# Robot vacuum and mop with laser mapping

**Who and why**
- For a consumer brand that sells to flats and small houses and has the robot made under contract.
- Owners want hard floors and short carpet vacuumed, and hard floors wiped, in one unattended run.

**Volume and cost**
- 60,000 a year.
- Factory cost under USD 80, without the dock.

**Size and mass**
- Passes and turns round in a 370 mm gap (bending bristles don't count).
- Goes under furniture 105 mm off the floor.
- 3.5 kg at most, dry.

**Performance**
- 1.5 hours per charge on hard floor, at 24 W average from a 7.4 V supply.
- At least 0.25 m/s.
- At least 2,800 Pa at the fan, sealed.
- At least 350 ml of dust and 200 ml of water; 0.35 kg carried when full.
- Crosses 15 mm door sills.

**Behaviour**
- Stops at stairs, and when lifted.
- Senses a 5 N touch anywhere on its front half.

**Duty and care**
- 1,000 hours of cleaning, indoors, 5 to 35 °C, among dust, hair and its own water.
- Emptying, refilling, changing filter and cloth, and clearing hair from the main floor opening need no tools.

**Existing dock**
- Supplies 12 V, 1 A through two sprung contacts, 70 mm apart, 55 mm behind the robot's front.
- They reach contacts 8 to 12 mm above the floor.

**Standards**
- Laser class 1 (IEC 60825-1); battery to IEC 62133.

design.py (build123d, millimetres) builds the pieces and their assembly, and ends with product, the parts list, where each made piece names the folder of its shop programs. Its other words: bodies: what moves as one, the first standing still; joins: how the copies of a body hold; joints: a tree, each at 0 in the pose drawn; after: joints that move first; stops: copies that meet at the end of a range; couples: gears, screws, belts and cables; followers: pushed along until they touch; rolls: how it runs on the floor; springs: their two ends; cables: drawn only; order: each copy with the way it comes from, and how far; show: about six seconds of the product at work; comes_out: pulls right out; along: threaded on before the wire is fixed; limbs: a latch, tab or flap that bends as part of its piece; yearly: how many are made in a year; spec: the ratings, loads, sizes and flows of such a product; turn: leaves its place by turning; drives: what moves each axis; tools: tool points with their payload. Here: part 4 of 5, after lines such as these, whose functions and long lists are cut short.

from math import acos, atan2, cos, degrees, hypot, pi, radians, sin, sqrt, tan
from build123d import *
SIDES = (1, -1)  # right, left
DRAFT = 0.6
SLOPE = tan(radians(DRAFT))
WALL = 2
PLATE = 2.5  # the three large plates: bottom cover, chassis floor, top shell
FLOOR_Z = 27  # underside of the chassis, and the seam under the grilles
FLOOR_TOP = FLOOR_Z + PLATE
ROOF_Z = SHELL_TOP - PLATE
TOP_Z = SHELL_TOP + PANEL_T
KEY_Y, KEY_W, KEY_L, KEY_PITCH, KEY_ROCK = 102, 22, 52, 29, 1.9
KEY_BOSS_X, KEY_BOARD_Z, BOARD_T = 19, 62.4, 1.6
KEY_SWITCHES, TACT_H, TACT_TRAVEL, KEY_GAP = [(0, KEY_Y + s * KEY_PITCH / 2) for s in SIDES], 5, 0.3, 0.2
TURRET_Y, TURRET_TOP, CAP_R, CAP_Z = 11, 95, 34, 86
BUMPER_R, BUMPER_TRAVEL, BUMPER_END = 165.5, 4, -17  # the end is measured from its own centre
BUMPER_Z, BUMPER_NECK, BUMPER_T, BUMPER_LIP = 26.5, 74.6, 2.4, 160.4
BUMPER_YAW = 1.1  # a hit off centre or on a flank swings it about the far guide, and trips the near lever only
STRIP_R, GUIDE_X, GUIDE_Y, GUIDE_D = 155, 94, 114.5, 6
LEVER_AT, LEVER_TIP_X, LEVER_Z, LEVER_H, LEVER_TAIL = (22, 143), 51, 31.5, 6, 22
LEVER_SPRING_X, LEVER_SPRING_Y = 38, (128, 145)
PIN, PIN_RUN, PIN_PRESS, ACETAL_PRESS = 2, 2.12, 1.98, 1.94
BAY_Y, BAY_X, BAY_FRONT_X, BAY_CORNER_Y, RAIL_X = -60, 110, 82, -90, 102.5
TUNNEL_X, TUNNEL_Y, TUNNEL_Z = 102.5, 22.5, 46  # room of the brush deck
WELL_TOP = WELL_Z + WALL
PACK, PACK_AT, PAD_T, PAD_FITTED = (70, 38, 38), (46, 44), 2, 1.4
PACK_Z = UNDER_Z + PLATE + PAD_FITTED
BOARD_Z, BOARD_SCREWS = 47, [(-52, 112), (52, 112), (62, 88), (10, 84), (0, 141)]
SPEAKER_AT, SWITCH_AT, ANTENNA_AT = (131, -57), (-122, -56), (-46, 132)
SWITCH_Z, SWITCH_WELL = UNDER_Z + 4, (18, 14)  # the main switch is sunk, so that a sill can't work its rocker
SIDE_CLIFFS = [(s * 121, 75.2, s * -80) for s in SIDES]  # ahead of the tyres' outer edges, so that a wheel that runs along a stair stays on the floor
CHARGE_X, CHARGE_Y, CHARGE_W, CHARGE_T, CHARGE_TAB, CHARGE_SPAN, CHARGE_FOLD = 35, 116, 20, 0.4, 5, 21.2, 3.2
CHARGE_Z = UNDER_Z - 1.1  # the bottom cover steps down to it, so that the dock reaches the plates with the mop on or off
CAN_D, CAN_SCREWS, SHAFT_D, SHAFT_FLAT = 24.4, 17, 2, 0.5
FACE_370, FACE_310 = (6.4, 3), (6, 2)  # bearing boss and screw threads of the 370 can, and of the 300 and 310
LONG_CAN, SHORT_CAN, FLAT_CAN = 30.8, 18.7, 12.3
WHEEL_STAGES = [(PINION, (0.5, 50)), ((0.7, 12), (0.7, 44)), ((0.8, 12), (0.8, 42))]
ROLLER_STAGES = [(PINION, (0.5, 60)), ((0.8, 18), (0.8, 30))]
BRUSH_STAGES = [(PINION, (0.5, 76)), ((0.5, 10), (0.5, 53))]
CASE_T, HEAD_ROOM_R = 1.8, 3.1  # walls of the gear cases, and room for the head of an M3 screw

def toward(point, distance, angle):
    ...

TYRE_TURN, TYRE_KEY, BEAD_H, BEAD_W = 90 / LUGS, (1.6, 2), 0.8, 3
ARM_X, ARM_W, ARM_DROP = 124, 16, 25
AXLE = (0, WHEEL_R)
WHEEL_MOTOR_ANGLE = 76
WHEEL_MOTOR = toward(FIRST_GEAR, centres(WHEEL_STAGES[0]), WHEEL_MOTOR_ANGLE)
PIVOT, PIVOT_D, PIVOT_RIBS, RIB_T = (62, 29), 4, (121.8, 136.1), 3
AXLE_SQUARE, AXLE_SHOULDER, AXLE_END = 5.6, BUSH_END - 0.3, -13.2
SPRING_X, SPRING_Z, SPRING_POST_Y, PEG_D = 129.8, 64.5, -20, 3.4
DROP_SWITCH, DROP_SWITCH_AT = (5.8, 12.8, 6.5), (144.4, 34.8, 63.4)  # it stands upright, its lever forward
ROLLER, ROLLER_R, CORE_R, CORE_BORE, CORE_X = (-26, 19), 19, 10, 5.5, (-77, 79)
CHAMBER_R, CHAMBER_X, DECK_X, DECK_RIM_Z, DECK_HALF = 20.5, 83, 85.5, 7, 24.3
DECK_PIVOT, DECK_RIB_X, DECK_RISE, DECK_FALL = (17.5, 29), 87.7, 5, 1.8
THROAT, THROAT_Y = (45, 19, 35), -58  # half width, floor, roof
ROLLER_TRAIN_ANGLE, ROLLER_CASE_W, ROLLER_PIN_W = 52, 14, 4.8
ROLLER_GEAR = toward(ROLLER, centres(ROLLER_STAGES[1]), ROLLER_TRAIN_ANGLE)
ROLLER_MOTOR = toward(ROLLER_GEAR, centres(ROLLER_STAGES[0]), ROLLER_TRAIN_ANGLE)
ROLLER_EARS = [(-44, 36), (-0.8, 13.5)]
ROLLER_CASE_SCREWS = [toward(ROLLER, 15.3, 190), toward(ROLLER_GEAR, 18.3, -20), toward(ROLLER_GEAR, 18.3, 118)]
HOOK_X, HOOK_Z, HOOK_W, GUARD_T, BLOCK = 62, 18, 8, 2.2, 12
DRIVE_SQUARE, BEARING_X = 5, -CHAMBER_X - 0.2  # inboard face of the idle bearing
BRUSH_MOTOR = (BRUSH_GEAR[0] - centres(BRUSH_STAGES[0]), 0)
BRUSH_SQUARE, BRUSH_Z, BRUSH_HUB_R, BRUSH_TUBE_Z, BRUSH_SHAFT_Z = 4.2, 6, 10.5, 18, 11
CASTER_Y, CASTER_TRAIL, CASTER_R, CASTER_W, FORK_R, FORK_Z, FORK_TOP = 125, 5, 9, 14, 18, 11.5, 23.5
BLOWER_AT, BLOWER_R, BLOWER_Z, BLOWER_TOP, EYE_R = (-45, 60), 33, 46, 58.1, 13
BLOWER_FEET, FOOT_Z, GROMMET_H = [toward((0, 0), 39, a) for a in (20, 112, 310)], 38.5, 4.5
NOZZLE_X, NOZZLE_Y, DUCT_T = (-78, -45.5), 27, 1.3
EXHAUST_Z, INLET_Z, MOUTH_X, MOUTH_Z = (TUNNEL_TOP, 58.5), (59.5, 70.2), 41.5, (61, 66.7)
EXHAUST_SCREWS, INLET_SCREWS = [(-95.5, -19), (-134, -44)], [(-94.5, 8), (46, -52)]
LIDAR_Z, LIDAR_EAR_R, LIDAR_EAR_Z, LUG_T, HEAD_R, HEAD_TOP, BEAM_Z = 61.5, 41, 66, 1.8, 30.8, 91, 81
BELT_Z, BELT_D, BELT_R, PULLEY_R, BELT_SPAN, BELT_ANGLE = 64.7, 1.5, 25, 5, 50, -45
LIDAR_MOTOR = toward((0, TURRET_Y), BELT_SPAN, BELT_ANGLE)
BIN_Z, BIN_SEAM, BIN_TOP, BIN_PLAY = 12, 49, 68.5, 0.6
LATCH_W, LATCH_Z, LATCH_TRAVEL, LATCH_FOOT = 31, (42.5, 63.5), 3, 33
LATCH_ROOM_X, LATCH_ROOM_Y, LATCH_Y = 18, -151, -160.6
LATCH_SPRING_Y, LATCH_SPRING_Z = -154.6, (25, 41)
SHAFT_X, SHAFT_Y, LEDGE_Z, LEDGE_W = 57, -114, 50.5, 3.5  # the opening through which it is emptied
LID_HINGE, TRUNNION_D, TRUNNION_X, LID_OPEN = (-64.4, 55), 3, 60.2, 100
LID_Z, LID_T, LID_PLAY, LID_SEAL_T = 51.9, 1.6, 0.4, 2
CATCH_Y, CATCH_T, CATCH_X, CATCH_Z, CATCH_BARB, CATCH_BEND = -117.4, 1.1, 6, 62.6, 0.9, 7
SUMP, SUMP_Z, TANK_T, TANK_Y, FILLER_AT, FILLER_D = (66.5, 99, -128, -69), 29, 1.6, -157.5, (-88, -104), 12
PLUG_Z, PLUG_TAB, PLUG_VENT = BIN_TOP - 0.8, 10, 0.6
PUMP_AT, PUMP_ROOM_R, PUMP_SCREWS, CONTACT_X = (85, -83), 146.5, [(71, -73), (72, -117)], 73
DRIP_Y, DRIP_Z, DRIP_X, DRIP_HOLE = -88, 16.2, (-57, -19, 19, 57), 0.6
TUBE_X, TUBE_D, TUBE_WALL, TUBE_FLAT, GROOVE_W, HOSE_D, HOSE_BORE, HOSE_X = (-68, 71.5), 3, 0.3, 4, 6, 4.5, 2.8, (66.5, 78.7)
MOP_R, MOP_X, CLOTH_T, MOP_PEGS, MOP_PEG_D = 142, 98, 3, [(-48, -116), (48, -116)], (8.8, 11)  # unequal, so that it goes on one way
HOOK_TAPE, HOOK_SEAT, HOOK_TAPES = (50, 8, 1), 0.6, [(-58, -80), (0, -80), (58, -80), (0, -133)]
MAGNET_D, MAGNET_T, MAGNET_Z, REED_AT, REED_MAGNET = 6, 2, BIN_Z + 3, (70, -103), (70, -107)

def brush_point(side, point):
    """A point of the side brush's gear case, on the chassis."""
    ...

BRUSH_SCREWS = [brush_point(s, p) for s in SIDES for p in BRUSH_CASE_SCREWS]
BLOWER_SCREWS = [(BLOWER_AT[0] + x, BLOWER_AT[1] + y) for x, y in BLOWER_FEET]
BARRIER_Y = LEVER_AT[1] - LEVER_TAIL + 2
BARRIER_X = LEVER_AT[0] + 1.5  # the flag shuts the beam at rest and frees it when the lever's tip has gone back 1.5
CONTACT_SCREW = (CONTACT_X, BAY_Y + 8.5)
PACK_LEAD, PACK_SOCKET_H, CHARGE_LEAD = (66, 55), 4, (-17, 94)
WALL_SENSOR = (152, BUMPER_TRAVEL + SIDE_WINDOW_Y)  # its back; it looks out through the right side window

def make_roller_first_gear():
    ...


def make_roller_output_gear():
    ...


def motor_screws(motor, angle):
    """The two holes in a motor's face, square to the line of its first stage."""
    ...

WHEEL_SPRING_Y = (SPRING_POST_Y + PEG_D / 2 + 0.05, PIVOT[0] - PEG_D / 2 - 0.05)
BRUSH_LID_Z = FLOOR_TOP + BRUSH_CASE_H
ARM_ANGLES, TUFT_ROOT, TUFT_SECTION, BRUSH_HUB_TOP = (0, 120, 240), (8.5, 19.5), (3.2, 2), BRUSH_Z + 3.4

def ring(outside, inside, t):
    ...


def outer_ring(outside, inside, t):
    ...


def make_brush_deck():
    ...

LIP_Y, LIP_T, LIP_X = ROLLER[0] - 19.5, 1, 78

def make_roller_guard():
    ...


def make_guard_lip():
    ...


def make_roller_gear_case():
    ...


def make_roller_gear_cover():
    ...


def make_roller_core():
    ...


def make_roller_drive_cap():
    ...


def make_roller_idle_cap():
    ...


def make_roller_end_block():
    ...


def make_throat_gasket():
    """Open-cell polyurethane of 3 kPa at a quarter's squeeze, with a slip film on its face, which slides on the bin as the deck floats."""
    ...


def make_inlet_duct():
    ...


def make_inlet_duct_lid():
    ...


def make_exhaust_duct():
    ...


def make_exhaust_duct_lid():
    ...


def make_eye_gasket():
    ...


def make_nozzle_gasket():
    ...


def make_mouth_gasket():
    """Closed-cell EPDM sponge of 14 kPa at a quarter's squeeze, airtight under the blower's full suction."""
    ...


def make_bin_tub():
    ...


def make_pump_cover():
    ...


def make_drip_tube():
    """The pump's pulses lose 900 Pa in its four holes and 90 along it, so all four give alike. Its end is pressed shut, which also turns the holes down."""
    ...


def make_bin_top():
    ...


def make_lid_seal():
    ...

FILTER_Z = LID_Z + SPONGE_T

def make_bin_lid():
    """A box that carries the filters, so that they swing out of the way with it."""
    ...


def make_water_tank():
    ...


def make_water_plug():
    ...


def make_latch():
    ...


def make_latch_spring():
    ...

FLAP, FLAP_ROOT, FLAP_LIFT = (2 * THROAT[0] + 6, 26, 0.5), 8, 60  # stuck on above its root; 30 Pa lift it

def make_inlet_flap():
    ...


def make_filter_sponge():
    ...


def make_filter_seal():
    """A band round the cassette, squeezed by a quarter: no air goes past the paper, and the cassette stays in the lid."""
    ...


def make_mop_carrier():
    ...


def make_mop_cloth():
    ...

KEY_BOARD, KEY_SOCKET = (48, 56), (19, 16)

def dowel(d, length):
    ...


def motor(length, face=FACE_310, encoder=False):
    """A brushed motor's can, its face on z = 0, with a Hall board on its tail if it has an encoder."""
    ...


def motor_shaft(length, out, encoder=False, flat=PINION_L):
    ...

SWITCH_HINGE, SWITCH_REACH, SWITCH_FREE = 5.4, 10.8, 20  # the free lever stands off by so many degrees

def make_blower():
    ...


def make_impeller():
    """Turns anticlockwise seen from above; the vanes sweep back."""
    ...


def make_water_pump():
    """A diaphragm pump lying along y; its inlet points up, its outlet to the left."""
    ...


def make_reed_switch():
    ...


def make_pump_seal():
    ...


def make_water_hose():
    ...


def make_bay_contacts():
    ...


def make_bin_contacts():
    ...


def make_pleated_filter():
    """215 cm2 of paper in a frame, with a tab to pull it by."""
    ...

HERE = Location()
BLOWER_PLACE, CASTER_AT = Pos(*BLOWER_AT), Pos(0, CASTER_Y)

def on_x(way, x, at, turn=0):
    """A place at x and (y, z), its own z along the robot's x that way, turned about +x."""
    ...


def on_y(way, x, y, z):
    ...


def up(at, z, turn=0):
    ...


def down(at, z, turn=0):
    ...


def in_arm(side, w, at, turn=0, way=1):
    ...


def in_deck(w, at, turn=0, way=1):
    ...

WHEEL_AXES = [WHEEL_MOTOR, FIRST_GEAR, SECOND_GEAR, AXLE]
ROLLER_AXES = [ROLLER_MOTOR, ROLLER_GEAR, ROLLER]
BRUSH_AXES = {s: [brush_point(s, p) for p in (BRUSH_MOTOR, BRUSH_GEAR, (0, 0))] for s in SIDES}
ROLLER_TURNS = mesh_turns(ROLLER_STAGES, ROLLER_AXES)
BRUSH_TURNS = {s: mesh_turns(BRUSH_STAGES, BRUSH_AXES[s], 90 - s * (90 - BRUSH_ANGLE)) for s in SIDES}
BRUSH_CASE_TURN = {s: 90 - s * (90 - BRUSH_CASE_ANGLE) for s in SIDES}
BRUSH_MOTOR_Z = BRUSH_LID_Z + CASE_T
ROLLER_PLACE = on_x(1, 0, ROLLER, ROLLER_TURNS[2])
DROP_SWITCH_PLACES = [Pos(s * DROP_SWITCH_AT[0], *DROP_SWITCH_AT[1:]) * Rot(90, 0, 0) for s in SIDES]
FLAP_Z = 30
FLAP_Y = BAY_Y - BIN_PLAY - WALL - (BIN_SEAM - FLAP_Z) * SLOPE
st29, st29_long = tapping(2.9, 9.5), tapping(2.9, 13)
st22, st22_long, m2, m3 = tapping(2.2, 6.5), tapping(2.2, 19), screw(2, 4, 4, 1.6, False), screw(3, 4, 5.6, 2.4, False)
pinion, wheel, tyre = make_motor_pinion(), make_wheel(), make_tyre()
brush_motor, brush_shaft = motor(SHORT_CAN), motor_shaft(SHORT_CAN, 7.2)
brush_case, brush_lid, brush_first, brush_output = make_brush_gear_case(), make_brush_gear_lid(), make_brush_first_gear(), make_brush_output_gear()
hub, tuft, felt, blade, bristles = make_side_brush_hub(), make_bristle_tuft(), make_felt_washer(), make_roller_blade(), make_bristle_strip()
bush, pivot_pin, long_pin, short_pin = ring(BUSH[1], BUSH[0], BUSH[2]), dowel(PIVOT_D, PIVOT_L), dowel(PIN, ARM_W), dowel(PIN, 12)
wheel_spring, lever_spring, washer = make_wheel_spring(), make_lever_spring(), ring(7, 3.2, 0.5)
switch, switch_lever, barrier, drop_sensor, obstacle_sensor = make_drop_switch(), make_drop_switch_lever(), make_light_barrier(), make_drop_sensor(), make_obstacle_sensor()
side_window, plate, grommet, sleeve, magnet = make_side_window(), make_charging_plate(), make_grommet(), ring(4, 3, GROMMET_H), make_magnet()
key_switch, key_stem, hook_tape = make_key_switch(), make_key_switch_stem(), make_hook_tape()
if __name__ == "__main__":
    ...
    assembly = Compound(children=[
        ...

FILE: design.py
        *[in_arm(s, 0, AXLE, s * TYRE_TURN) * tyre for s in SIDES],  # Tyre
        *[in_arm(s, AXLE_END - WALL, AXLE, 0, -1) * st29 for s in SIDES],  # Wheel screw
        *[on_y(1, s * SPRING_X, WHEEL_SPRING_Y[0], SPRING_Z) * wheel_spring for s in SIDES],  # Wheel spring
        *[place * switch for place in DROP_SWITCH_PLACES],  # Wheel switch
        *[place * switch_lever for place in DROP_SWITCH_PLACES],  # Wheel switch lever
        *[up(BRUSH_AXES[s][2], 0, BRUSH_CASE_TURN[s]) * brush_case for s in SIDES],  # Brush gear case
        *[up(BRUSH_AXES[s][2], 0, BRUSH_CASE_TURN[s]) * brush_lid for s in SIDES],  # Brush gear lid
        *[up(at, BRUSH_MOTOR_Z) * st22_long for at in BRUSH_SCREWS],  # Brush case screw
        *[up(BRUSH_AXES[s][1], FLOOR_TOP) * short_pin for s in SIDES],  # Brush gear pin
        *[down(BRUSH_AXES[s][0], BRUSH_MOTOR_Z, BRUSH_CASE_TURN[s] + 90) * brush_motor for s in SIDES],  # Brush motor
        *[down(BRUSH_AXES[s][0], BRUSH_MOTOR_Z, BRUSH_TURNS[s][0]) * brush_shaft for s in SIDES],  # Brush motor shaft
        *[down(at, BRUSH_LID_Z) * m2 for s in SIDES for at in motor_screws(BRUSH_AXES[s][0], BRUSH_CASE_TURN[s])],  # Brush motor screw
        *[down(BRUSH_AXES[s][0], BRUSH_MOTOR_Z - 2.2, BRUSH_TURNS[s][0]) * pinion for s in SIDES],  # Motor pinion
        *[down(BRUSH_AXES[s][1], BRUSH_LID_Z - 2.35, BRUSH_TURNS[s][1]) * brush_first for s in SIDES],  # Brush first gear
        *[up(BRUSH_AXES[s][2], 0, BRUSH_TURNS[s][2]) * brush_output for s in SIDES],  # Brush output gear
        *[up(BRUSH_AXES[s][2], BRUSH_TUBE_Z - 1) * felt for s in SIDES],  # Felt washer
        *[up(BRUSH_AXES[s][2], 0, BRUSH_TURNS[s][2]) * hub for s in SIDES],  # Side brush hub
        *[up(BRUSH_AXES[s][2], 0, BRUSH_TURNS[s][2] + a) * tuft for s in SIDES for a in ARM_ANGLES],  # Bristle tuft
        *[down(BRUSH_AXES[s][2], BRUSH_SHAFT_Z - WALL) * st22 for s in SIDES],  # Side brush screw
        HERE * make_brush_deck(),  # Brush deck-1
        on_y(-1, 0, THROAT_Y, (THROAT[1] + THROAT[2]) / 2) * make_throat_gasket(),  # Throat gasket-1
        in_deck(0, (0, 0)) * make_roller_gear_case(),  # Roller gear case-1
        *[in_deck(CASE_T, at) * st22 for at in ROLLER_EARS],  # Deck screw
        in_deck(ROLLER_CASE_W - CASE_T, (0, 0)) * make_roller_gear_cover(),  # Roller gear cover-1
        *[in_deck(ROLLER_CASE_W, at) * st22 for at in ROLLER_CASE_SCREWS],  # Roller case screw
        in_deck(0, ROLLER_GEAR) * dowel(PIN, ROLLER_CASE_W),  # Roller gear pin-1
        in_deck(ROLLER_PIN_W, ROLLER) * dowel(PIN, 10),  # Roller output pin-1
        in_deck(0, ROLLER_MOTOR, ROLLER_TRAIN_ANGLE - 90) * motor(LONG_CAN, FACE_370),  # Roller motor-1
        in_deck(0, ROLLER_MOTOR, ROLLER_TURNS[0]) * motor_shaft(LONG_CAN, 11.8),  # Roller motor shaft-1
        *[in_deck(CASE_T, at) * m3 for at in motor_screws(ROLLER_MOTOR, ROLLER_TRAIN_ANGLE)],  # Roller motor screw
        in_deck(6.8, ROLLER_MOTOR, ROLLER_TURNS[0]) * pinion,  # Motor pinion-5
        in_deck(11.6, ROLLER_GEAR, ROLLER_TURNS[1], -1) * make_roller_first_gear(),  # Roller first gear-1
        in_deck(0, ROLLER, ROLLER_TURNS[2]) * make_roller_output_gear(),  # Roller output gear-1
        ROLLER_PLACE * make_roller_core(),  # Roller core-1
        *[ROLLER_PLACE * Rot(0, 0, a) * blade for a in (90, 270)],  # Roller blade
        *[ROLLER_PLACE * Rot(0, 0, a) * bristles for a in (0, 180)],  # Bristle strip
        ROLLER_PLACE * make_roller_drive_cap(),  # Roller drive cap-1
        ROLLER_PLACE * make_roller_idle_cap(),  # Roller idle cap-1
        on_x(1, BEARING_X - 3, ROLLER) * dowel(3, 12),  # Roller pin-1
        on_x(1, BEARING_X - 3, ROLLER) * ring(4.3, 3, 3),  # Roller bearing inner ring-1
        on_x(1, BEARING_X - 3, ROLLER) * outer_ring(7, 4.6, 3),  # Roller bearing outer ring-1
        on_x(1, 0, ROLLER) * make_roller_end_block(),  # Roller end block-1
        HERE * make_roller_guard(),  # Roller guard-1
        on_y(1, 0, LIP_Y, (DECK_RIM_Z - GUARD_T + 0.5) / 2) * make_guard_lip(),  # Guard lip-1
        BLOWER_PLACE * make_blower(),  # Blower-1
        BLOWER_PLACE * make_impeller(),  # Impeller-1
        *[up(at, FOOT_Z) * grommet for at in BLOWER_SCREWS],  # Blower grommet
        *[up(at, FOOT_Z) * sleeve for at in BLOWER_SCREWS],  # Blower sleeve
        *[up(at, FOOT_Z + GROMMET_H) * washer for at in BLOWER_SCREWS],  # Blower washer
        *[up(at, FOOT_Z + GROMMET_H + 0.5) * st29_long for at in BLOWER_SCREWS],  # Blower screw
        up(BLOWER_AT, BLOWER_TOP) * make_eye_gasket(),  # Eye gasket-1
        on_y(-1, sum(NOZZLE_X) / 2, NOZZLE_Y, sum(EXHAUST_Z) / 2) * make_nozzle_gasket(),  # Nozzle gasket-1
        HERE * make_exhaust_duct(),  # Exhaust duct-1
        HERE * make_exhaust_duct_lid(),  # Exhaust duct lid-1
        HERE * make_inlet_duct(),  # Inlet duct-1
        HERE * make_inlet_duct_lid(),  # Inlet duct lid-1
        *[up(at, z) * st22 for places, z in ((EXHAUST_SCREWS, EXHAUST_Z[1]), (INLET_SCREWS, INLET_Z[1])) for at in places],  # Duct screw
        on_y(-1, 0, THROAT_Y, sum(MOUTH_Z) / 2) * make_mouth_gasket(),  # Mouth gasket-1
        Pos(CONTACT_X, 0) * make_bay_contacts(),  # Bay contacts-1
        down(CONTACT_SCREW, TUNNEL_Z - WALL) * st22,  # Contact screw-1
        HERE * make_bin_tub(),  # Bin tub-1
        HERE * make_bin_top(),  # Bin top-1
        HERE * make_bin_lid(),  # Bin lid-1
        Pos(0, 0, LEDGE_Z) * make_lid_seal(),  # Lid seal-1
        HERE * make_water_tank(),  # Water tank-1
        up(FILLER_AT, PLUG_Z) * make_water_plug(),  # Water plug-1
        up(PUMP_AT, 0) * make_water_pump(),  # Water pump-1
        up(PUMP_AT, SUMP_Z - 1.8) * make_pump_seal(),  # Pump seal-1
        on_x(1, HOSE_X[0], (DRIP_Y, DRIP_Z)) * make_water_hose(),  # Water hose-1
        Pos(0, DRIP_Y, DRIP_Z) * make_drip_tube(),  # Drip tube-1
        HERE * make_pump_cover(),  # Pump cover-1
        *[down(at, BIN_Z) * st22 for at in PUMP_SCREWS],  # Pump cover screw
        up(REED_AT, BIN_Z + WALL) * make_reed_switch(),  # Mop sensor-1
        Pos(CONTACT_X, 0) * make_bin_contacts(),  # Bin contacts-1
        Pos(0, FLAP_Y, FLAP_Z) * Rot(90 - DRAFT, 0, 0) * make_inlet_flap(),  # Inlet flap-1
        Pos(0, 0, LID_Z) * make_filter_sponge(),  # Filter sponge-1
        Pos(0, 0, FILTER_Z) * make_pleated_filter(),  # Pleated filter-1
        Pos(0, 0, FILTER_Z + 2) * make_filter_seal(),  # Filter seal-1
        HERE * make_latch(),  # Latch-1
        Pos(0, LATCH_SPRING_Y, LATCH_SPRING_Z[0]) * make_latch_spring(),  # Latch spring-1
        HERE * make_mop_carrier(),  # Mop carrier-1
        *[up(at, MAGNET_Z - MAGNET_T) * magnet for at in MOP_PEGS],  # Mop magnet
        up(REED_MAGNET, BIN_Z - 0.3 - MAGNET_T) * magnet,  # Mop magnet-3
        *[up(at, MAGNET_Z) * magnet for at in MOP_PEGS],  # Bin magnet
        *[down(at, CLOTH_T + HOOK_SEAT) * hook_tape for at in HOOK_TAPES],  # Hook tape
        HERE * make_mop_cloth(),  # Mop cloth-1
    ])


# ---------------------------------------------------------------- the product

X, Y, Z = [1, 0, 0], [0, 1, 0], [0, 0, 1]
BACK, BELOW, LEFT = [0, -1, 0], [0, 0, -1], [-1, 0, 0]
HANDS = [(1, "right", 1), (-1, "left", 2)]  # side, its name, its copies' number
KEYS, BIN_OUT = ["home switch", "power switch"], 135
BLACK, GREY, WHITE, SMOKED = "black plastic", "#6f747c plastic", "white plastic", "#4a4448 clear plastic"
SPEAKER = "small loudspeaker 28 x 5, 8 ohm, 0.5 W"
ROCKER_SWITCH = "rectangular rocker switch 15 x 10.5, cut-out 13.5 x 8.5, 1-pole, 3 A"
TACT = "surface-mount tactile push switch, 6 mm square, 5 high, 2.6 N"
SCANNER = "laser scanner module, triangulating, 5 V, class 1, with optical encoder"
FAN = "brushless fan motor 7.4 V 16 W in its scroll, 18000 rpm at work, 26000 rpm and 3200 Pa sealed, with constant-power driver, ball bearings and speed encoder"


def made(name, material, finish, **more):
    return {name: {"folder": name.lower().replace(" ", "_"), "material": material, "finish": finish, **more}}


def bought(names, what, material=None, finish=None, grams=None, **more):
    words = {key: value for key, value in (("material", material), ("finish", finish), ("grams", grams)) if value}
    return {name: {"bought": what, **words, **more} for name in names.split(", ")}


def motor_pieces(name, what, grams, face=FACE_310):
    tapped = [{"male": False, "d": face[1], "pitch": {2: 0.4, 3: 0.5}[face[1]], "from": [s * CAN_SCREWS / 2, 0, 0], "to": [s * CAN_SCREWS / 2, 0, -3.5]} for s in SIDES]
    return bought(name, what, "steel", "zinc steel", grams, threads=tapped) | bought(name + " shaft", what, "steel", "steel", 0.6)


def one(names, number=1):
    return [f"{name}-{number}" for name in names.split(", ")]


def many(name, count, set_number=1):
    """The first, second, ... set of so many copies."""
    return [f"{name}-{(set_number - 1) * count + k + 1}" for k in range(count)]


def put(copies, way=None, travel=40, **more):
    return {"put": one(copies) if isinstance(copies, str) and copies[0] != "@" else [copies] if isinstance(copies, str) else copies, **({"from": way, "travel": travel} if way else {}), **more}


def hinge(name, on, at, axis, span=None, **more):
    return {"name": name, "type": "hinge", "on": on, "moves": name, "at": list(at), "axis": axis, **({"range": span} if span else {}), **more}


def train(joints, copies, stages):
    """Couples of a gear train, listed from its motor to its output."""
    return [{"follows": joints[k], "drive": joints[k + 1], "ratio": -wheel[1] / pinion[1], "between": copies[k:k + 2]} for k, (pinion, wheel) in reversed(list(enumerate(stages)))]


def wheel_module(side, hand, n):
    out, inward, arm = [side, 0, 0], [-side, 0, 0], f"{hand.title()} wheel arm-1"
    return {"group": f"{hand} wheel module", "steps": [
        put([arm]), put(one("Wheel bush", n), inward), put(one("Arm pivot pin", n), out), put(many("Wheel gear pin", 2, n), out),
        put(one("Wheel motor, Wheel motor shaft", n), inward), put(many("Wheel motor screw", 2, n), out), put(one("Motor pinion", n), out),
        put(one("Wheel first gear, Wheel output gear", n), out), put(one("Wheel second gear", n), out), put([f"{hand.title()} arm cover-1"], out), put(many("Arm screw", 3, n), out),
        {"group": f"{hand} wheel", "steps": [put(one("Wheel", n)), put(one("Tyre", n), out)]}, put(f"@{hand} wheel", inward, 60), put(one("Wheel screw", n), inward)]}


def brush_drive(hand, n):
    return {"group": f"{hand} brush drive", "steps": [
        put(one("Brush gear case", n)), put(one("Brush gear pin", n), Z), put(one("Brush output gear", n), Z), put(one("Brush first gear", n), Z),
        {"group": f"{hand} brush motor", "steps": [put(one("Brush gear lid", n)), put(one("Brush motor, Brush motor shaft", n), Z), put(many("Brush motor screw", 2, n), BELOW), put(one("Motor pinion", n + 2), BELOW)]},
        put(f"@{hand} brush motor", Z)]}


def side_brush(hand, n):
    return {"group": f"{hand} brush", "steps": [put(one("Side brush hub", n)), put(many("Bristle tuft", 3, n), BELOW)]}


SOCKET_PITCH, POWER_PITCH = 2.5, 3.96  # JST XH and VH
# Sockets on the main board: place and turn.
SOCKETS = {"battery": (54, 78, 0), "roller": (38, 76, 0), "pump": (67, 76, 0), "speaker": (77, 76, 0), "wall": (28, 76, 0), "lidar": (28, 88, 90), "key": (28, 116, 90),
           "charge": (-27, 106, 0), "blower": (-40, 106, 0), "switch": (-60.5, 106, 0), "bumper": (17, 143, 0),
           "right wheel": (88, 97, 90), "right brush": (75, 114, 0), "right side drop": (88, 80, 90), "right front drop": (56, 129, 0), "right barrier": (32, 143, 0),
           "left wheel": (-73, 114, 0), "left brush": (-79, 106, 0), "left side drop": (-70, 106, 0), "left front drop": (-56, 129, 0), "left barrier": (-32, 143, 0)}


def lead(d, colour, points, socket=None, first=None, last=None, single=False, minus=None, span=SOCKET_PITCH):
    """A coloured and a black core, d wide together, through points (x, y, z), or (body, x, y, z) off the frame, down into their socket.
    minus: the black core's own terminal; span: from its pin in the socket to the other core's."""
    points = [p if isinstance(p[0], str) else ("frame", *p) for p in points]
    if socket:
        points, last = points + [("frame", *SOCKETS[socket][:2], BOARD_Z + BOARD_T + 4)], BELOW
    at = [Vector(p[1:]) for p in points]
    legs = [(b - a).normalized() for a, b in zip(at, at[1:])]
    ways = [way.normalized() for way in (Vector(first or legs[0]), *(a + b for a, b in zip(legs, legs[1:])), Vector(last or legs[-1]))]
    aside, across = [], Vector(X if abs(ways[-1].X) < 0.7 else Z) * span
    for way in reversed(ways):
        across = (across - way * across.dot(way)).normalized()
        aside.insert(0, across)
    aside[-1] *= abs(span) / (0.54 * d) if socket else 1
    digits = lambda vector: [round(v, 3) for v in vector]
    cores = [(colour, d, 0)] if single else [(colour, 0.52 * d, 0.27 * d), ("black", 0.52 * d, -0.27 * d)]
    cables = [{"d": round(size, 2), "finish": name + " rubber", "through": [[p[0], digits(centre + side * shift), digits(way)] for p, centre, side, way in zip(points, at, aside, ways)]}
              for name, size, shift in cores]
    if minus:
        cables[1]["through"][0][1] = digits(minus)
    return cables


def side_leads(side, hand):
    flip = lambda points: [(*p[:-3], side * p[-3], *p[-2:]) for p in points]
    near = lambda name, dx, dy, z: (SOCKETS[f"{hand} {name}"][0] + side * dx, SOCKETS[f"{hand} {name}"][1] + dy, z)
    plug, tab = toward(WHEEL_MOTOR, 10.5, WHEEL_MOTOR_ANGLE), brush_point(1, (BRUSH_MOTOR[0] + 8.5, 0))
    tag = DROP_SWITCH_AT[1] - DROP_SWITCH[2] - 3.5
    return [
        lead(2.6, "orange", flip([(f"{hand} arm", ARM_X - LONG_CAN - 4, *plug), (89, 51, 66), (97, 54, 68), (106, 62, 66), (100, 72, 64), (90, 80, 63)]) + [near("wheel", 1, -9, 62)], f"{hand} wheel", [0, 0.5, 0.85]),
        lead(1.4, "yellow", flip([(DROP_SWITCH_AT[0], tag, DROP_SWITCH_AT[2] + 5), (141, 20, 68.6), (132, 21, 69), (121, 30, 68), (112, 55, 68.5), (100, 80, 67.5)]) + [near("wheel", 4, -4, 62)], f"{hand} wheel", BACK,
             minus=(side * DROP_SWITCH_AT[0], tag, DROP_SWITCH_AT[2])),
        lead(1.6, "red", flip([(*tab, BRUSH_MOTOR_Z + SHORT_CAN + 2.5), (93, 100, 66)]) + [near("brush", 4, -1, 60)], f"{hand} brush", [-side, 0.3, 0.5],
             minus=(*brush_point(side, (BRUSH_MOTOR[0] - 8.5, 0)), BRUSH_MOTOR_Z + SHORT_CAN + 2.5)),
        lead(1.6, "white", flip([(*SIDE_CLIFFS[0][:2], FLOOR_Z + 2), (120.5, 76, 41), (113, 76, 52), (99, 75, 59)]) + [near("side drop", 4, -3, 59)], f"{hand} side drop", Z),
        lead(1.6, "white", flip([(56, 133, FLOOR_Z + 2), (58, 137.5, 39), (60, 140.5, 50), (58.5, 137, 58), (56.5, 131.5, 58)]), f"{hand} front drop", Z),
        lead(1.4, "blue", flip([(BARRIER_X, BARRIER_Y - 2, 37), (28, 130, 43), (32, 144, 43), (33, 151, 49), (32.5, 150, 56), (32, 145.5, 57.5)]), f"{hand} barrier", [0, 0.5, 0.85])]


def on_bumper(angle, z):
    return ("bumper", *toward((0, BUMPER_TRAVEL), 160, angle), z)


def sensor_link(start, end, steps):
    """From one obstacle sensor along the bumper to the next."""
    return lead(1.2, "grey", [on_bumper(start + (end - start) * k / steps, 58) for k in range(steps + 1)])


PACK_PLUG_Z = PACK_Z + PACK[2] + PACK_SOCKET_H
WING_LANE = [(144, -32, 58), (142, -10, 59), (142, 10, 59), (149, 20, 58), (150.2, 32, 58), (148, 43, 58), (143.5, 55, 58), (135, 68, 59), (120, 72, 59.5)]

product = {
    "name": "LiDAR robot vacuum cleaner with mop",
    "yearly": 60000,
    "pieces": {
        **made("Chassis", "ABS", BLACK), **made("Bottom cover", "ABS", BLACK), **made("Battery door", "ABS", BLACK), **made("Top shell", "ABS", BLACK),
        **made("Key", "PC", "#26262a plastic"), **made("Turret cap", "PC-ABS", "#3c3a42 plastic"), **made("Cap disc", "aluminium 5052-H32", "brushed aluminium"),
        **made("Charging plate", "brass C260", "nickel", set=True), **made("Bumper", "ABS", BLACK), **made("Bumper strip", "ABS", BLACK),
        **made("Front window", "PC", "#1c0a0e plastic"), **made("Side window", "PC", "#1c0a0e plastic"),
        **made("Right bumper lever", "acetal (POM)", WHITE), **made("Left bumper lever", "acetal (POM)", WHITE), **made("Lever spring", "stainless steel 304", "stainless steel"),
        **made("Caster fork", "acetal (POM)", BLACK), **made("Caster roller", "PA6", WHITE), **made("Caster stem", "cold-heading steel C10C", "zinc steel"),
        **made("Right wheel arm", "PA6-GF30", BLACK), **made("Left wheel arm", "PA6-GF30", BLACK), **made("Right arm cover", "PA6-GF30", BLACK), **made("Left arm cover", "PA6-GF30", BLACK),
        **made("Motor pinion", "acetal (POM)", "#e8dca8 plastic"), **made("Wheel first gear", "acetal (POM)", WHITE), **made("Wheel second gear", "acetal (POM)", WHITE),
        **made("Wheel output gear", "acetal (POM)", WHITE), **made("Wheel", "ABS", BLACK), **made("Tyre", "TPE", "grey rubber"), **made("Wheel spring", "stainless steel 304", "stainless steel"),
        **made("Brush gear case", "PA6-GF30", BLACK), **made("Brush gear lid", "PA6-GF30", BLACK), **made("Brush first gear", "acetal (POM)", WHITE), **made("Brush output gear", "acetal (POM)", WHITE),
        **made("Felt washer", "felt", "grey felt"), **made("Side brush hub", "ABS", BLACK),
        **made("Brush deck", "ABS", BLACK), **made("Roller guard", "ABS", BLACK), **made("Guard lip", "rubber EPDM", "black rubber"), **made("Throat gasket", "foam", "dark grey foam"),
        **made("Roller gear case", "PA6-GF30", BLACK), **made("Roller gear cover", "PA6-GF30", BLACK), **made("Roller first gear", "acetal (POM)", WHITE), **made("Roller output gear", "acetal (POM)", WHITE),
        **made("Roller core", "ABS", GREY), **made("Roller blade", "TPE", "#e8601c rubber"), **made("Roller drive cap", "acetal (POM)", GREY), **made("Roller idle cap", "acetal (POM)", GREY),
        **made("Roller end block", "acetal (POM)", GREY),
        **made("Inlet duct", "ABS", GREY), **made("Inlet duct lid", "ABS", GREY), **made("Exhaust duct", "ABS", BLACK), **made("Exhaust duct lid", "ABS", BLACK),
        **made("Eye gasket", "foam", "dark grey foam"), **made("Nozzle gasket", "foam", "dark grey foam"), **made("Mouth gasket", "foam", "dark grey foam"), **made("Battery pad", "foam", "dark grey foam"),
        **made("Lid seal", "foam", "dark grey foam"), **made("Filter seal", "foam", "dark grey foam"), **made("Panel tape", "foam", "black foam"),
        **made("Pump cover", "PC", SMOKED), **made("Drip tube", "stainless steel 304", "stainless steel"),
        **made("Bin tub", "PC", SMOKED), **made("Bin top", "PC", SMOKED), **made("Bin lid", "PC", SMOKED), **made("Water tank", "PC", "#3c5596 plastic"), **made("Water plug", "silicone", "#3c5596 rubber"),
        **made("Latch", "ABS", "#f03c0a plastic"), **made("Latch spring", "stainless steel 304", "stainless steel"), **made("Inlet flap", "rubber EPDM", "grey rubber"), **made("Filter sponge", "foam", "black foam"),
        **made("Mop carrier", "ABS", BLACK), **made("Main board", "FR4", "green"), **made("Key board", "FR4", "green"),
        **bought("Top panel", "toughened glass 3 mm, cut to shape, printed black underneath", "glass", "gloss black paint", 522),
        **bought("Battery", "lithium-ion battery pack 18650 2S2P 7.4 V 6.4 Ah with protection board, thermistor and socket", "steel", "#1e64d2 plastic", 215),
        **motor_pieces("Wheel motor", "brushed DC motor 370, 7.4 V, 6500 rpm, with D shaft, magnetic encoder and suppression capacitors", 58, FACE_370),
        **motor_pieces("Roller motor", "brushed DC motor 370, 7.4 V, 8500 rpm, with D shaft and suppression capacitors", 54, FACE_370),
        **motor_pieces("Brush motor", "brushed DC motor 310, 7.4 V, 7000 rpm, with D shaft and suppression capacitors", 30),
        **motor_pieces("LiDAR motor", "brushed DC motor 300, 6 V, 5000 rpm, with suppression capacitors", 21),
        **bought("LiDAR base", SCANNER, "ABS", BLACK, 55),
        **bought("LiDAR head", SCANNER, "ABS", BLACK, 70),
        **bought("LiDAR bearing inner ring, LiDAR bearing outer ring", "BEARING 6805"),
        **bought("LiDAR pulley", "round belt pulley 10 mm, bore 2", "acetal (POM)", WHITE, 0.3),
        **bought("LiDAR belt", "round drive belt 1.5 mm, endless, 190 long", "polyurethane", "black rubber", 0.4, flexible=True),
        **bought("Blower", FAN, "PC", GREY, 95),
        **bought("Impeller", FAN, "PC", WHITE, 20),
        **bought("Blower grommet", "rubber grommet for a 6 mm hole, 1.5 mm panel", "rubber", "black rubber", 0.3),
        **bought("Blower sleeve", "spacer sleeve 4 x 3 x 4.5", "brass", "brass", 0.2),
        **bought("Water pump", "diaphragm water pump 5 V 0.7 W", "PP", WHITE, 14),
        **bought("Water hose", "silicone hose 4.5 x 2.8, 12 long", "silicone", "white rubber", 0.15, flexible=True),
        **bought("Bay contacts", "spring pin connector, 3 pins", "PA6", BLACK, 1), **bought("Bin contacts", "contact pad connector, 3 pads", "PC", BLACK, 1),
        **bought("Pleated filter", "pleated HEPA filter cassette 107 x 43 x 8 in an ABS frame, with pull tab", "ABS", WHITE, 11),
        **bought("Mop sensor", "moulded reed switch 14 x 3 x 3, normally open, with leads", "PBT", BLACK, 0.3),
        **bought("Hook tape", "self-adhesive hook tape 50 x 8", "PA6", BLACK, 0.2),
        **bought("Mop cloth", "microfibre mop pad, hemmed, with a loop back", "fabric", "#7d8794 fabric", 12),
        **bought("Bristle tuft", "tuft of nylon bristles, fused at the root", "PA6", "#55524f plastic", 0.5, flexible=True),
        **bought("Bristle strip", "nylon strip brush with a T foot", "PA6", BLACK, 2, flexible=True),
        **bought("Speaker", SPEAKER, "zinc steel", "zinc steel", 5.2), **bought("Speaker cone", SPEAKER, "paper or polyester film", "black", 0.16, flexible=True),
        **bought("Speaker gasket", SPEAKER, "grey board", "grey", 0.08), **bought("Speaker terminals", SPEAKER, "epoxy board with solder pads", "green", 0.03),
        **bought("Main switch", ROCKER_SWITCH, "pa66", BLACK, 1.4), **bought("Main switch rocker", ROCKER_SWITCH, "pa66", "red plastic", 0.5),
        **bought("Wheel switch", "subminiature microswitch with lever, 13 x 6, 3 A", "PBT", BLACK, 0.5),
        **bought("Wheel switch lever", "subminiature microswitch with lever, 13 x 6, 3 A", "stainless steel 301", "stainless steel", 0.1),
        **bought("Key switch", TACT, "PA6", BLACK, 0.2), **bought("Key switch stem", TACT, "PA6", BLACK, 0.03),
        **bought("Antenna", "self-adhesive foil antenna 2.4 GHz, 30 x 8, with coaxial lead", "PET", BLACK, 0.2),
        **bought("Light barrier", "slotted photo interrupter 3.3 V", "PC", BLACK, 0.6),
        **bought("Drop sensor", "infrared reflex sensor module 3.3 V", "PC", "#1c0a0e plastic", 3),
        **bought("Obstacle sensor", "infrared proximity sensor and dock receiver 3.3 V", "PC", BLACK, 0.6),
        **bought("Wheel bush", "sintered bronze bush 8 x 12 x 8", "sintered bronze", "bronze", 3.4),
        **bought("Roller bearing inner ring, Roller bearing outer ring", "BEARING 683"),
        **bought("Cover screw, Door screw, Board screw, Shell screw, Lever screw, Wheel screw", "TAPPING 2.9x9.5"), **bought("LiDAR screw, Blower screw", "TAPPING 2.9x13"),
        **bought("Key board screw, Strip screw, Barrier screw, Arm screw, Side brush screw, Deck screw, Roller case screw, Duct screw, Contact screw, Pump cover screw", "TAPPING 2.2x6.5"),
        **bought("Brush case screw", "TAPPING 2.2x19"), **bought("LiDAR motor screw, Brush motor screw", "ISO7045 M2x4"),
        **bought("Wheel motor screw, Roller motor screw", "ISO7045 M3x4"),  # all motor screws have a locking patch
        **bought("Lever washer, Blower washer", "ISO7089 M3"), **bought("Pump seal", "ORING 4x1"), **bought("Mop magnet, Bin magnet", "MAGNET 6x2"), **bought("Caster clip", "DIN6799 3.2"), **bought("Caster axle", "ISO2338 2x20"), **bought("Arm pivot pin", "ISO2338 4x16"),
        **bought("Wheel gear pin", "ISO2338 2x16"), **bought("Brush gear pin", "ISO2338 2x12"), **bought("Roller output pin", "ISO2338 2x10"),
        **bought("Roller gear pin", "ISO2338 2x14"), **bought("Roller pin", "ISO2338 3x12"),
    },
    "bodies": {
        "frame": ["Chassis-1"],
        **{f"{hand} {body}": copies for side, hand, n in HANDS for body, copies in {
            "arm": [f"{hand.title()} wheel arm-1", f"{hand.title()} arm cover-1", *one("Arm pivot pin, Wheel bush, Wheel motor", n), *many("Arm screw", 3, n), *many("Wheel gear pin", 2, n), *many("Wheel motor screw", 2, n)],
            "wheel": one("Wheel output gear, Wheel, Tyre, Wheel screw", n), "second gear": one("Wheel second gear", n), "first gear": one("Wheel first gear", n),
            "wheel rotor": one("Wheel motor shaft, Motor pinion", n), "switch lever": one("Wheel switch lever", n),
            "brush": one("Brush output gear, Side brush hub, Side brush screw, Felt washer", n) + many("Bristle tuft", 3, n), "brush gear": one("Brush first gear", n),
            "brush rotor": one("Brush motor shaft", n) + one("Motor pinion", n + 2), "bumper lever": [f"{hand.title()} bumper lever-1"]}.items()},
        "caster": one("Caster fork, Caster axle, Caster stem, Caster clip"), "caster roller": one("Caster roller"),
        "deck": one("Brush deck, Throat gasket, Roller gear case, Roller gear cover, Roller gear pin, Roller output pin, Roller motor, Roller bearing outer ring, Roller end block, Roller guard, Guard lip")
        + many("Deck screw", 2) + many("Roller case screw", 3) + many("Roller motor screw", 2),
        "roller": one("Roller core, Roller output gear, Roller drive cap, Roller idle cap, Roller pin, Roller bearing inner ring") + many("Roller blade", 2) + many("Bristle strip", 2),
        "roller gear": one("Roller first gear"), "roller rotor": ["Roller motor shaft-1", "Motor pinion-5"],
        "blower": one("Impeller"), "lidar": one("LiDAR head, LiDAR bearing outer ring"), "lidar rotor": one("LiDAR motor shaft, LiDAR pulley"),
        "bumper": one("Bumper, Bumper strip, Front window") + many("Strip screw", 6) + many("Side window", 2) + many("Obstacle sensor", 3),
        "bin": one("Bin tub, Bin top, Lid seal, Water tank, Water plug, Water pump, Pump seal, Water hose, Drip tube, Pump cover, Mop sensor, Bin contacts, Inlet flap, Latch spring, Mop carrier, Mop cloth")
        + many("Pump cover screw", 2) + many("Mop magnet", 3) + many("Bin magnet", 2) + many("Hook tape", 4),
        "bin lid": one("Bin lid, Pleated filter, Filter seal, Filter sponge"),
        "home switch": one("Key switch stem"), "power switch": one("Key switch stem", 2), "latch": one("Latch"), "main switch": one("Main switch rocker"),
    },
    "joins": [
        *[[*one(names), how] for names, how in (
            ("Panel tape, Top shell", "glue"), ("Top panel, Panel tape", "glue"),
            ("Antenna, Top shell", "glue"), ("Cap disc, Turret cap", "glue"), ("Speaker gasket, Chassis", "glue"), ("Battery pad, Battery door", "glue"), ("Main switch, Bottom cover", "snap"),
            ("LiDAR bearing inner ring, LiDAR base", "press"), ("LiDAR bearing outer ring, LiDAR head", "press"), ("LiDAR pulley, LiDAR motor shaft", "press"),
            ("Front window, Bumper", "glue"), ("Caster axle, Caster fork", "press"), ("Caster stem, Caster fork", "press"), ("Caster clip, Caster stem", "snap"),
            ("Throat gasket, Brush deck", "glue"), ("Roller guard, Brush deck", "snap"), ("Guard lip, Roller guard", "glue"), ("Roller gear pin, Roller gear case", "press"),
            ("Roller gear pin, Roller gear cover", "press"), ("Water hose, Water pump", "press"), ("Water hose, Drip tube", "press"), ("Drip tube, Bin tub", "glue"),
            ("Roller output pin, Roller gear cover", "press"), ("Roller drive cap, Roller core", "press"), ("Roller idle cap, Roller core", "press"), ("Roller pin, Roller idle cap", "press"),
            ("Roller bearing inner ring, Roller pin", "press"), ("Roller bearing outer ring, Roller end block", "press"),
            ("Exhaust duct lid, Exhaust duct", "weld"), ("Inlet duct lid, Inlet duct", "weld"), ("Eye gasket, Blower", "glue"), ("Nozzle gasket, Blower", "glue"), ("Mouth gasket, Inlet duct", "glue"),
            ("Bin top, Bin tub", "weld"), ("Water tank, Bin top", "weld"), ("Water plug, Bin top", "press"), ("Pump seal, Water pump", "press"), ("Pump seal, Water tank", "press"), ("Bin contacts, Bin tub", "glue"),
            ("Inlet flap, Bin tub", "glue"),  # along its upper edge only
            ("Water tank, Bin tub", "glue"), ("Mop sensor, Pump cover", "glue"),
            ("Lid seal, Bin top", "glue"), ("Filter seal, Pleated filter", "glue"), ("Filter seal, Bin lid", "press"), ("Filter sponge, Bin lid", "press"))],
        *[join for copy in many("Hook tape", 4) for join in ([copy, "Mop carrier-1", "glue"], ["Mop cloth-1", copy, "linked"])],  # hooks in loops: the cloth peels off
        ["Mop magnet-3", "Mop carrier-1", "glue"],
        *[join for n in (1, 2) for join in ([f"Mop magnet-{n}", "Mop carrier-1", "glue"], [f"Bin magnet-{n}", "Bin tub-1", "glue"], [*one("Mop magnet, Bin magnet", n), "magnet"])],
        ["Motor pinion-5", "Roller motor shaft-1", "press"],
        *[[copy, "Chassis-1", "press"] for copy in many("Drop sensor", 4) + many("Wheel switch", 2)],
        *[[copy, "Bottom cover-1", "stake"] for copy in many("Charging plate", 2)],  # two tabs folded over
        *[[copy, "Key board-1", "solder"] for copy in many("Key switch", 2)],
        *[[copy, "Bumper-1", "glue"] for copy in many("Side window", 2)],
        *[[copy, "Front window-1", "glue"] for copy in many("Obstacle sensor", 3)], ["Obstacle sensor-4", "Chassis-1", "glue"],
        *[join for side, hand, n in HANDS for join in (
            *[[copy, f"{hand.title()} wheel arm-1", "press"] for copy in one("Wheel bush, Arm pivot pin", n) + many("Wheel gear pin", 2, n)],
            [*one("Motor pinion, Wheel motor shaft", n), "press"], [*one("Tyre, Wheel", n), "press"], [*one("Wheel, Wheel output gear", n), "press"],
            [*one("Brush gear pin, Brush gear case", n), "press"],
            [*one("Brush gear pin, Brush gear lid", n), "press"], *[[copy, f"{hand.title()} arm cover-1", "press"] for copy in many("Wheel gear pin", 2, n)],
            [f"Motor pinion-{n + 2}", f"Brush motor shaft-{n}", "press"], *[[copy, f"Side brush hub-{n}", "glue"] for copy in many("Bristle tuft", 3, n)])],
    ],

    "joints": [
        *[joint for side, hand, n in HANDS for joint in (
            hinge(f"{hand} arm", "frame", (side * ARM_X, *PIVOT), X, [0, ARM_DROP], lifted=True),
            *[hinge(f"{hand} {name}", f"{hand} arm", (side * ARM_X, *at), X) for name, at in zip(("wheel rotor", "first gear", "second gear", "wheel"), WHEEL_AXES)],
            hinge(f"{hand} switch lever", "frame", (side * DROP_SWITCH_AT[0], DROP_SWITCH_AT[1] + 0.2, DROP_SWITCH_AT[2] + SWITCH_HINGE), LEFT, [0, SWITCH_FREE - 2]),
            *[hinge(f"{hand} {name}", "frame", (*at, FLOOR_TOP), Z) for name, at in zip(("brush rotor", "brush gear", "brush"), BRUSH_AXES[side])],
            hinge(f"{hand} bumper lever", "frame", (side * LEVER_AT[0], LEVER_AT[1], LEVER_Z), [0, 0, side], [-10, 0]))],
        hinge("caster", "frame", (0, CASTER_Y, FORK_TOP), Z), hinge("caster roller", "caster", (0, CASTER_Y - CASTER_TRAIL, CASTER_R), X),
        hinge("deck", "frame", (0, *DECK_PIVOT), X, [-DECK_RISE, DECK_FALL], lifted=True, holds_by="load"),
        *[hinge(name, "deck", (DECK_X, *at), X) for name, at in zip(("roller rotor", "roller gear", "roller"), ROLLER_AXES)],
        hinge("blower", "frame", (*BLOWER_AT, BLOWER_Z), Z), hinge("lidar", "frame", (0, TURRET_Y, BELT_Z), Z), hinge("lidar rotor", "frame", (*LIDAR_MOTOR, BELT_Z), Z),
        {"name": "bumper", "type": "turn-slide", "on": "frame", "moves": "bumper", "at": [0, GUIDE_Y, BUMPER_Z], "axis": Y, "about": Z,
         "range": {"slide": [-BUMPER_TRAVEL, 0], "turn": [-BUMPER_YAW, BUMPER_YAW]}, "after": {"bumper.slide": -BUMPER_TRAVEL / 2}},
        {"name": "bin", "type": "slide", "on": "frame", "moves": "bin", "at": [0, BAY_CORNER_Y, FLOOR_TOP], "axis": BACK, "range": [0, BIN_OUT], "comes_out": True, "after": {"latch": LATCH_TRAVEL}},
        hinge("bin lid", "bin", (0, *LID_HINGE), LEFT, [0, LID_OPEN], after={"latch": LATCH_TRAVEL, "bin": BIN_OUT, "lid catch": CATCH_BEND}, holds_by=one("Bin lid, Bin top")),
        {"name": "latch", "type": "slide", "on": "bin", "moves": "latch", "at": [0, LATCH_Y, BIN_SEAM], "axis": BELOW, "range": [0, LATCH_TRAVEL]},
        *[{"name": name, "type": "slide", "on": "frame", "moves": name, "at": [*at, KEY_BOARD_Z + BOARD_T], "axis": BELOW, "range": [0, TACT_TRAVEL]} for name, at in zip(KEYS, KEY_SWITCHES)],
        hinge("main switch", "frame", (*SWITCH_AT, SWITCH_Z - 0.75), BACK, [0, 22], holds_by=one("Main switch, Main switch rocker")),
    ],
    "stops": [
        *[{"joint": f"{hand} arm", "at": at, "between": [f"{hand.title()} wheel arm-1", other]} for side, hand, n in HANDS for at, other in ((0, "Chassis-1"), (ARM_DROP, "Bottom cover-1"))],
        {"joint": "deck", "at": -DECK_RISE, "between": one("Brush deck, Chassis")}, {"joint": "deck", "at": DECK_FALL, "between": one("Brush deck, Bottom cover")},
        {"joint": "bumper.slide", "at": 0, "between": one("Bumper strip, Chassis")}, {"joint": "bumper.slide", "at": -BUMPER_TRAVEL, "between": one("Bumper, Chassis")},
        {"joint": "bin lid", "at": LID_OPEN, "between": one("Bin lid, Bin top")},
        {"joint": "latch", "at": 0, "between": one("Latch, Bin top")}, {"joint": "latch", "at": LATCH_TRAVEL, "between": one("Latch, Bin tub")},
    ],
    "couples": [
        *[couple for side, hand, n in HANDS for couple in
          train([f"{hand} {name}" for name in ("wheel rotor", "first gear", "second gear", "wheel")], one("Motor pinion, Wheel first gear, Wheel second gear, Wheel output gear", n), WHEEL_STAGES)
          + train([f"{hand} {name}" for name in ("brush rotor", "brush gear", "brush")], one("Motor pinion", n + 2) + one("Brush first gear, Brush output gear", n), BRUSH_STAGES)],
        *train(["roller rotor", "roller gear", "roller"], ["Motor pinion-5", *one("Roller first gear, Roller output gear")], ROLLER_STAGES),
        {"follows": "lidar rotor", "drive": "lidar", "between": one("LiDAR pulley, LiDAR head"), "belt": "LiDAR belt-1"},
    ],
    "followers": [follower for side, hand, n in HANDS for follower in (
        {"joint": f"{hand} bumper lever", "between": [f"{hand.title()} bumper lever-1", "Bumper-1"], "toward": 1},
        {"joint": f"{hand} switch lever", "between": [f"Wheel switch lever-{n}", f"{hand.title()} arm cover-1"], "toward": -1})]
    + [{"joint": name, "between": [stem, "key"], "toward": -1} for name, stem in zip(KEYS, many("Key switch stem", 2))],
    "limbs": [{"name": "key", "of": "Key-1", "box": [[-KEY_W / 2 - 1.5, KEY_Y - KEY_L, KEY_BOARD_Z], [KEY_W / 2 + 1.5, KEY_Y + KEY_L, TOP_Z + 1]],
               "at": [0, KEY_Y, ROOF_Z - 0.6], "axis": X, "range": [-KEY_ROCK, KEY_ROCK]},
              {"name": "lid catch", "of": "Bin lid-1", "box": [[-CATCH_X - 1, CATCH_Y - 2, LID_Z + 1.6], [CATCH_X + 1, CATCH_Y + 2, BIN_TOP + 1]],
               "at": [0, CATCH_Y + CATCH_T / 2, LID_Z + 1.6], "axis": LEFT, "range": [0, CATCH_BEND]},
              {"name": "flap", "of": "Inlet flap-1", "box": [[-FLAP[0], -FLAP[1], -1], [FLAP[0], FLAP_ROOT, 2]], "at": [0, FLAP_Y + FLAP_ROOT * SLOPE - FLAP[2] / 2, FLAP_Z + FLAP_ROOT], "axis": LEFT, "range": [0, FLAP_LIFT]}],
    "springs": [
        *[spring for side, hand, n in HANDS for spring in (
            {"copy": f"Wheel spring-{n}", "from": ["frame", [side * SPRING_X, WHEEL_SPRING_Y[0], SPRING_Z]], "to": [f"{hand} arm", [side * SPRING_X, WHEEL_SPRING_Y[1], SPRING_Z]]},
            {"copy": f"Lever spring-{n}", "from": ["frame", [side * LEVER_SPRING_X, LEVER_SPRING_Y[0], LEVER_Z + 0.8]], "to": [f"{hand} bumper lever", [side * LEVER_SPRING_X, LEVER_SPRING_Y[1], LEVER_Z + 0.8]]})],
        {"copy": "Latch spring-1", "from": ["bin", [0, LATCH_SPRING_Y, LATCH_SPRING_Z[0]]], "to": ["latch", [0, LATCH_SPRING_Y, LATCH_SPRING_Z[1]]]},
    ],
    "rolls": {"along": Y, "wheels": [["right wheel", "Tyre-1"], ["left wheel", "Tyre-2"], ["caster roller", "Caster roller-1"]]},
    "drives": [
        *[{"joint": f"{hand} wheel", "by": one("Wheel motor, Wheel motor shaft", n), "rated": 0.2, "peak": 0.6, "speed": 520} for side, hand, n in HANDS],
        *[{"joint": f"{hand} brush", "by": one("Brush motor, Brush motor shaft", n), "rated": 0.03, "peak": 0.12, "speed": 900} for side, hand, n in HANDS],
        {"joint": "roller", "by": one("Roller motor, Roller motor shaft"), "rated": 0.05, "peak": 0.2, "speed": 4200},
        {"joint": "blower", "by": one("Blower, Impeller"), "rated": 0.007, "peak": 0.012, "speed": 108000},
        {"joint": "lidar", "by": one("LiDAR motor, LiDAR motor shaft"), "rated": 0.003, "peak": 0.012, "speed": 1800},
    ],
    "tools": [{"on": "Bin tub-1", "at": [0, -105, 35], "payload_kg": 0.35}],  # a full tank and a full dust chamber
    # Rails
    #   VBAT  7.4 V, 3.2 A mean, 7 A peak: pack, 8 A fuse, and a MOSFET that the main switch underneath turns on
    #   DOCK  12 V, 1 A: charging plates, to a charger chip that holds 8.4 V and 1.1 A by itself and wakes a flat pack
    #   +5V   1 A, step-down from VBAT: LiDAR (switched off in standby), its motor, pump, speaker amplifier
    #   +3V3  0.5 A, from +5V: controller, mapping and Wi-Fi module, gyroscope, sensors, keys
    # Loads
    #   wheel motors     an H-bridge each, 2 A peak; encoder and wheel switch share the 8-way plug (orange and yellow leads)
    #   roller motor     low-side MOSFET with a shunt, 3 A peak (red lead over the battery housing)
    #   brush motors     a low-side MOSFET and a shunt each, 0.6 A peak; a jam stops them (red leads)
    #   blower           own driver on VBAT, 2.2 A, with PWM in and speed out (green lead)
    #   LiDAR            serial link and a low-side MOSFET for its motor (black leads)
    #   pump             low-side MOSFET, through the bay's spring pins (red leads); its winding tells that the bin is in, the third pin that the mop is on
    #   drop sensors (white), light barriers (blue), obstacle sensors (grey), keys (orange): controller inputs
    #   There is no stop button: a key, or a wheel that hangs in its last 3 mm of drop, stops all drives.
    "cables": [core for cores in (
        # a loop lets the pack come out through its door to be unplugged
        lead(3.6, "red", [(PACK_LEAD[0] - POWER_PITCH, PACK_LEAD[1], PACK_PLUG_Z), (68, 51, 65), (63, 37, 66), (47, 35, 66), (41, 51, 66), (50, 69, 64)], "battery", Z,
             minus=(PACK_LEAD[0] + POWER_PITCH, PACK_LEAD[1], PACK_PLUG_Z), span=-2 * POWER_PITCH),
        *[cable for side, hand, n in HANDS for cable in side_leads(side, hand)],
        lead(2, "red", [("deck", DECK_X - LONG_CAN - 2.5, *toward(ROLLER_MOTOR, 8.5, ROLLER_TRAIN_ANGLE)), (49.5, 8, 58), (52, 22, 62), (46, 45, 58), (39, 70, 59)], "roller", [-0.5, 0.7, 0.4]),
        lead(2.4, "green", [(-38, 77.7, 38), (-36, 90, 39), (-36, 96, 47), (-37, 96.5, 55), (-39, 102, 59)], "blower", [0.3, 1, 0]),
        lead(2.2, "black", [(15, 37, LIDAR_Z - 2), (20, 48, 58.5), (26, 70, 59), (28, 83, 59.5)], "lidar", [0.5, 0.85, 0]),
        lead(1.2, "black", [(*toward(LIDAR_MOTOR, 8.5, 135), LIDAR_Z - FLAT_CAN - 2.5), (23, -13, 47.5), (18, -8, 52), (13, -3, LIDAR_Z - 4)]),
        # the leads of the top shell and of the bottom cover have loops, so that these can be held aside while they are plugged in
        lead(1.8, "orange", [(KEY_SOCKET[0] + 3, KEY_Y + KEY_SOCKET[1], KEY_BOARD_Z - 1.5), (34, 123, 63), (52, 126, 65), (66, 116, 66), (70, 100, 66), (60, 86, 66), (44, 86, 65), (33, 96, 63), (29, 109, 59)], "key", X),
        *[lead(1.6, colour, [(s * CHARGE_X, CHARGE_Y - 8.8, CHARGE_Z + PLATE + CHARGE_T), *way, (CHARGE_LEAD[0] + s, CHARGE_LEAD[1] - 7, 21), (CHARGE_LEAD[0] + s, CHARGE_LEAD[1], 30),
                             (-20 + s, 96, 44), (-24 + s, 98, 55), (-26 + s, 103, 58)], "charge", Z, single=True) for s, colour, way in (
            (-1, "red", [(-40, 100, 19), (-54, 84, 19), (-48, 64, 19), (-27, 66, 19)]), (1, "black", [(35, 100, 19), (28, 86, 19), (6, 76, 19), (-10, 76, 19)]))],
        lead(1.6, "red", [(*SWITCH_AT, SWITCH_Z + 16.5), (-120, -55, 37), (-113, -49, 41), (-120, -42, 41), (-134, -52, 40), (-143, -48, 42), (-146, -40, 50)] + [(-x, y, z) for x, y, z in WING_LANE] + [(-95, 74, 59), (-78, 88, 62), (-63, 102, 60)], "switch", Z),
        lead(1.4, "black", [(SPEAKER_AT[0], SPEAKER_AT[1] + 8.9, FLOOR_TOP + 4), (134, -46, 45), (140, -40, 55)] + WING_LANE + [(97, 69, 59), (81, 73, 59)], "speaker", Z),
        lead(1.4, "red", [(CONTACT_X - 6, BAY_Y + 10, TUNNEL_Z - 1), (62, -44, 44.8), (60, -34, 48), (59, -22, 60), (60, -4, 65), (65, 24, 60), (78, 46, 60), (76, 64, 60), (69.5, 72, 60)], "pump"),
        lead(1.4, "red", [("bin", CONTACT_X + 3, -63.6, 43), ("bin", 76, -65, 36), ("bin", 76.5, -65.5, 26), ("bin", 76.5, -76, 22), ("bin", 76, -100, 22), ("bin", 78, -113, 21), ("bin", 85, -109, 20)]),
        lead(1.2, "white", [("bin", CONTACT_X - 3, -63.6, 43), ("bin", 70, -65, 36), ("bin", 69, -65.5, 26), ("bin", 67.3, -73, 22), ("bin", 69, -88, 21), ("bin", REED_AT[0], REED_AT[1] + 7, 15.5)]),
        lead(1.2, "grey", [(ANTENNA_AT[0] + 8, ANTENNA_AT[1], ROOF_Z - 0.9), (-30, 126, 67), (-31, 108, 66), (-43, 94, 66), (-60, 97, 66), (-66, 112, 66), (-56, 124, 65), (-38, 130, 63), (-28, 132.5, 59), (-26, 132.5, BOARD_Z + BOARD_T + 2)], first=X, last=BELOW, single=True),  # antenna, coaxial
        lead(1.2, "grey", [on_bumper(70, 60), (45, 152, 62), (30, 147, 62), (19, 143.5, 58)], "bumper"),
        sensor_link(71.5, 88.5, 4), sensor_link(91.5, 108.5, 4),
        lead(1.2, "grey", [(WALL_SENSOR[0], WALL_SENSOR[1], WELL_TOP + 7), (144, 2, 63), (141.5, 11, 62)] + [(x, y, z + 3) for x, y, z in WING_LANE[3:]] + [(96, 67, 63), (60, 69, 67.5), (34, 72, 62)], "wall", LEFT),
    ) for core in cores],
    "order": [
        put("Chassis"),
        {"group": "caster", "steps": [put("Caster fork"), put("Caster stem", BELOW), put("Caster roller", BELOW), put("Caster axle", X)]},
        put("@caster", BELOW), put("Caster clip", LEFT, 8),
        put("Speaker, Speaker cone, Speaker gasket, Speaker terminals", Z, 60), put("Bay contacts", BELOW), put("Contact screw", BELOW), put(["Obstacle sensor-4"], Z),
        *[put(one("Wheel switch, Wheel switch lever", n), Z) for n in (1, 2)],
        put(many("Lever spring", 2), Z, 50), put("Right bumper lever, Left bumper lever", Z, 50), put(many("Lever washer", 2), Z), put(many("Lever screw", 2), Z),
        put(many("Light barrier", 2), path=[[0, -5, 0], [0, 0, 50]]), put(many("Barrier screw", 2), Z),
        *[step for side, hand, n in HANDS for step in (brush_drive(hand, n), put(f"@{hand} brush drive", Z, 70), put(many("Brush case screw", 3, n), Z))],
        {"group": "blower", "steps": [put("Blower, Impeller"), put(many("Blower grommet", 3), in_place="threaded"),  # squeezed through their holes
                                      put(many("Blower sleeve", 3), Z), put("Eye gasket", Z), put("Nozzle gasket", BACK)]},
        put("@blower", Z, 50), put(many("Blower washer", 3), Z), put(many("Blower screw", 3), Z),
        {"group": "exhaust", "steps": [put("Exhaust duct"), put("Exhaust duct lid", Z)]}, put("@exhaust", Z), put(many("Duct screw", 2), Z),
        {"group": "inlet", "steps": [put("Inlet duct"), put("Inlet duct lid", Z), put("Mouth gasket", BACK)]}, put("@inlet", Z), put(many("Duct screw", 2, 2), Z),
        put("Main board", Z), put(many("Board screw", len(BOARD_SCREWS)), Z),
        {"group": "lidar", "steps": [
            put("LiDAR base"), put("LiDAR motor, LiDAR motor shaft", BELOW), put(many("LiDAR motor screw", 2), Z), put("LiDAR pulley", Z),
            put("LiDAR bearing inner ring, LiDAR bearing outer ring", Z), put("LiDAR head", Z), put("LiDAR belt", in_place="wound")]},  # the belt is stretched over its pulleys
        put("@lidar", Z), {"group": "cap", "steps": [put("Turret cap"), put("Cap disc", Z)]}, put("@cap", Z), put(many("LiDAR screw", 4), Z),
        # upside down: the wheel modules and the deck lie in their seats until the bottom cover shuts them in
        put(many("Drop sensor", 4), BELOW),
        *[step for side, hand, n in HANDS for step in (wheel_module(side, hand, n), put(f"@{hand} wheel module", BELOW, 70))],
        {"group": "deck", "steps": [
            put("Brush deck"),
            {"group": "roller drive", "steps": [
                put("Roller gear case"), put("Roller gear pin", X), put("Roller motor, Roller motor shaft", LEFT), put(many("Roller motor screw", 2), X), put(["Motor pinion-5"], X),
                put("Roller output gear", X), put("Roller first gear", X),
                {"group": "roller drive cover", "steps": [put("Roller gear cover"), put("Roller output pin", LEFT)]}, put("@roller drive cover", X), put(many("Roller case screw", 3), X)]},
            put("@roller drive", X, 50), put(many("Deck screw", 2), X), put("Throat gasket", BACK)]},
        put("@deck", BELOW, 70),
        put("Bumper strip", BELOW),
        {"group": "cover", "steps": [put("Bottom cover"), put(many("Charging plate", 2), BELOW), put("Main switch, Main switch rocker", BELOW)]},
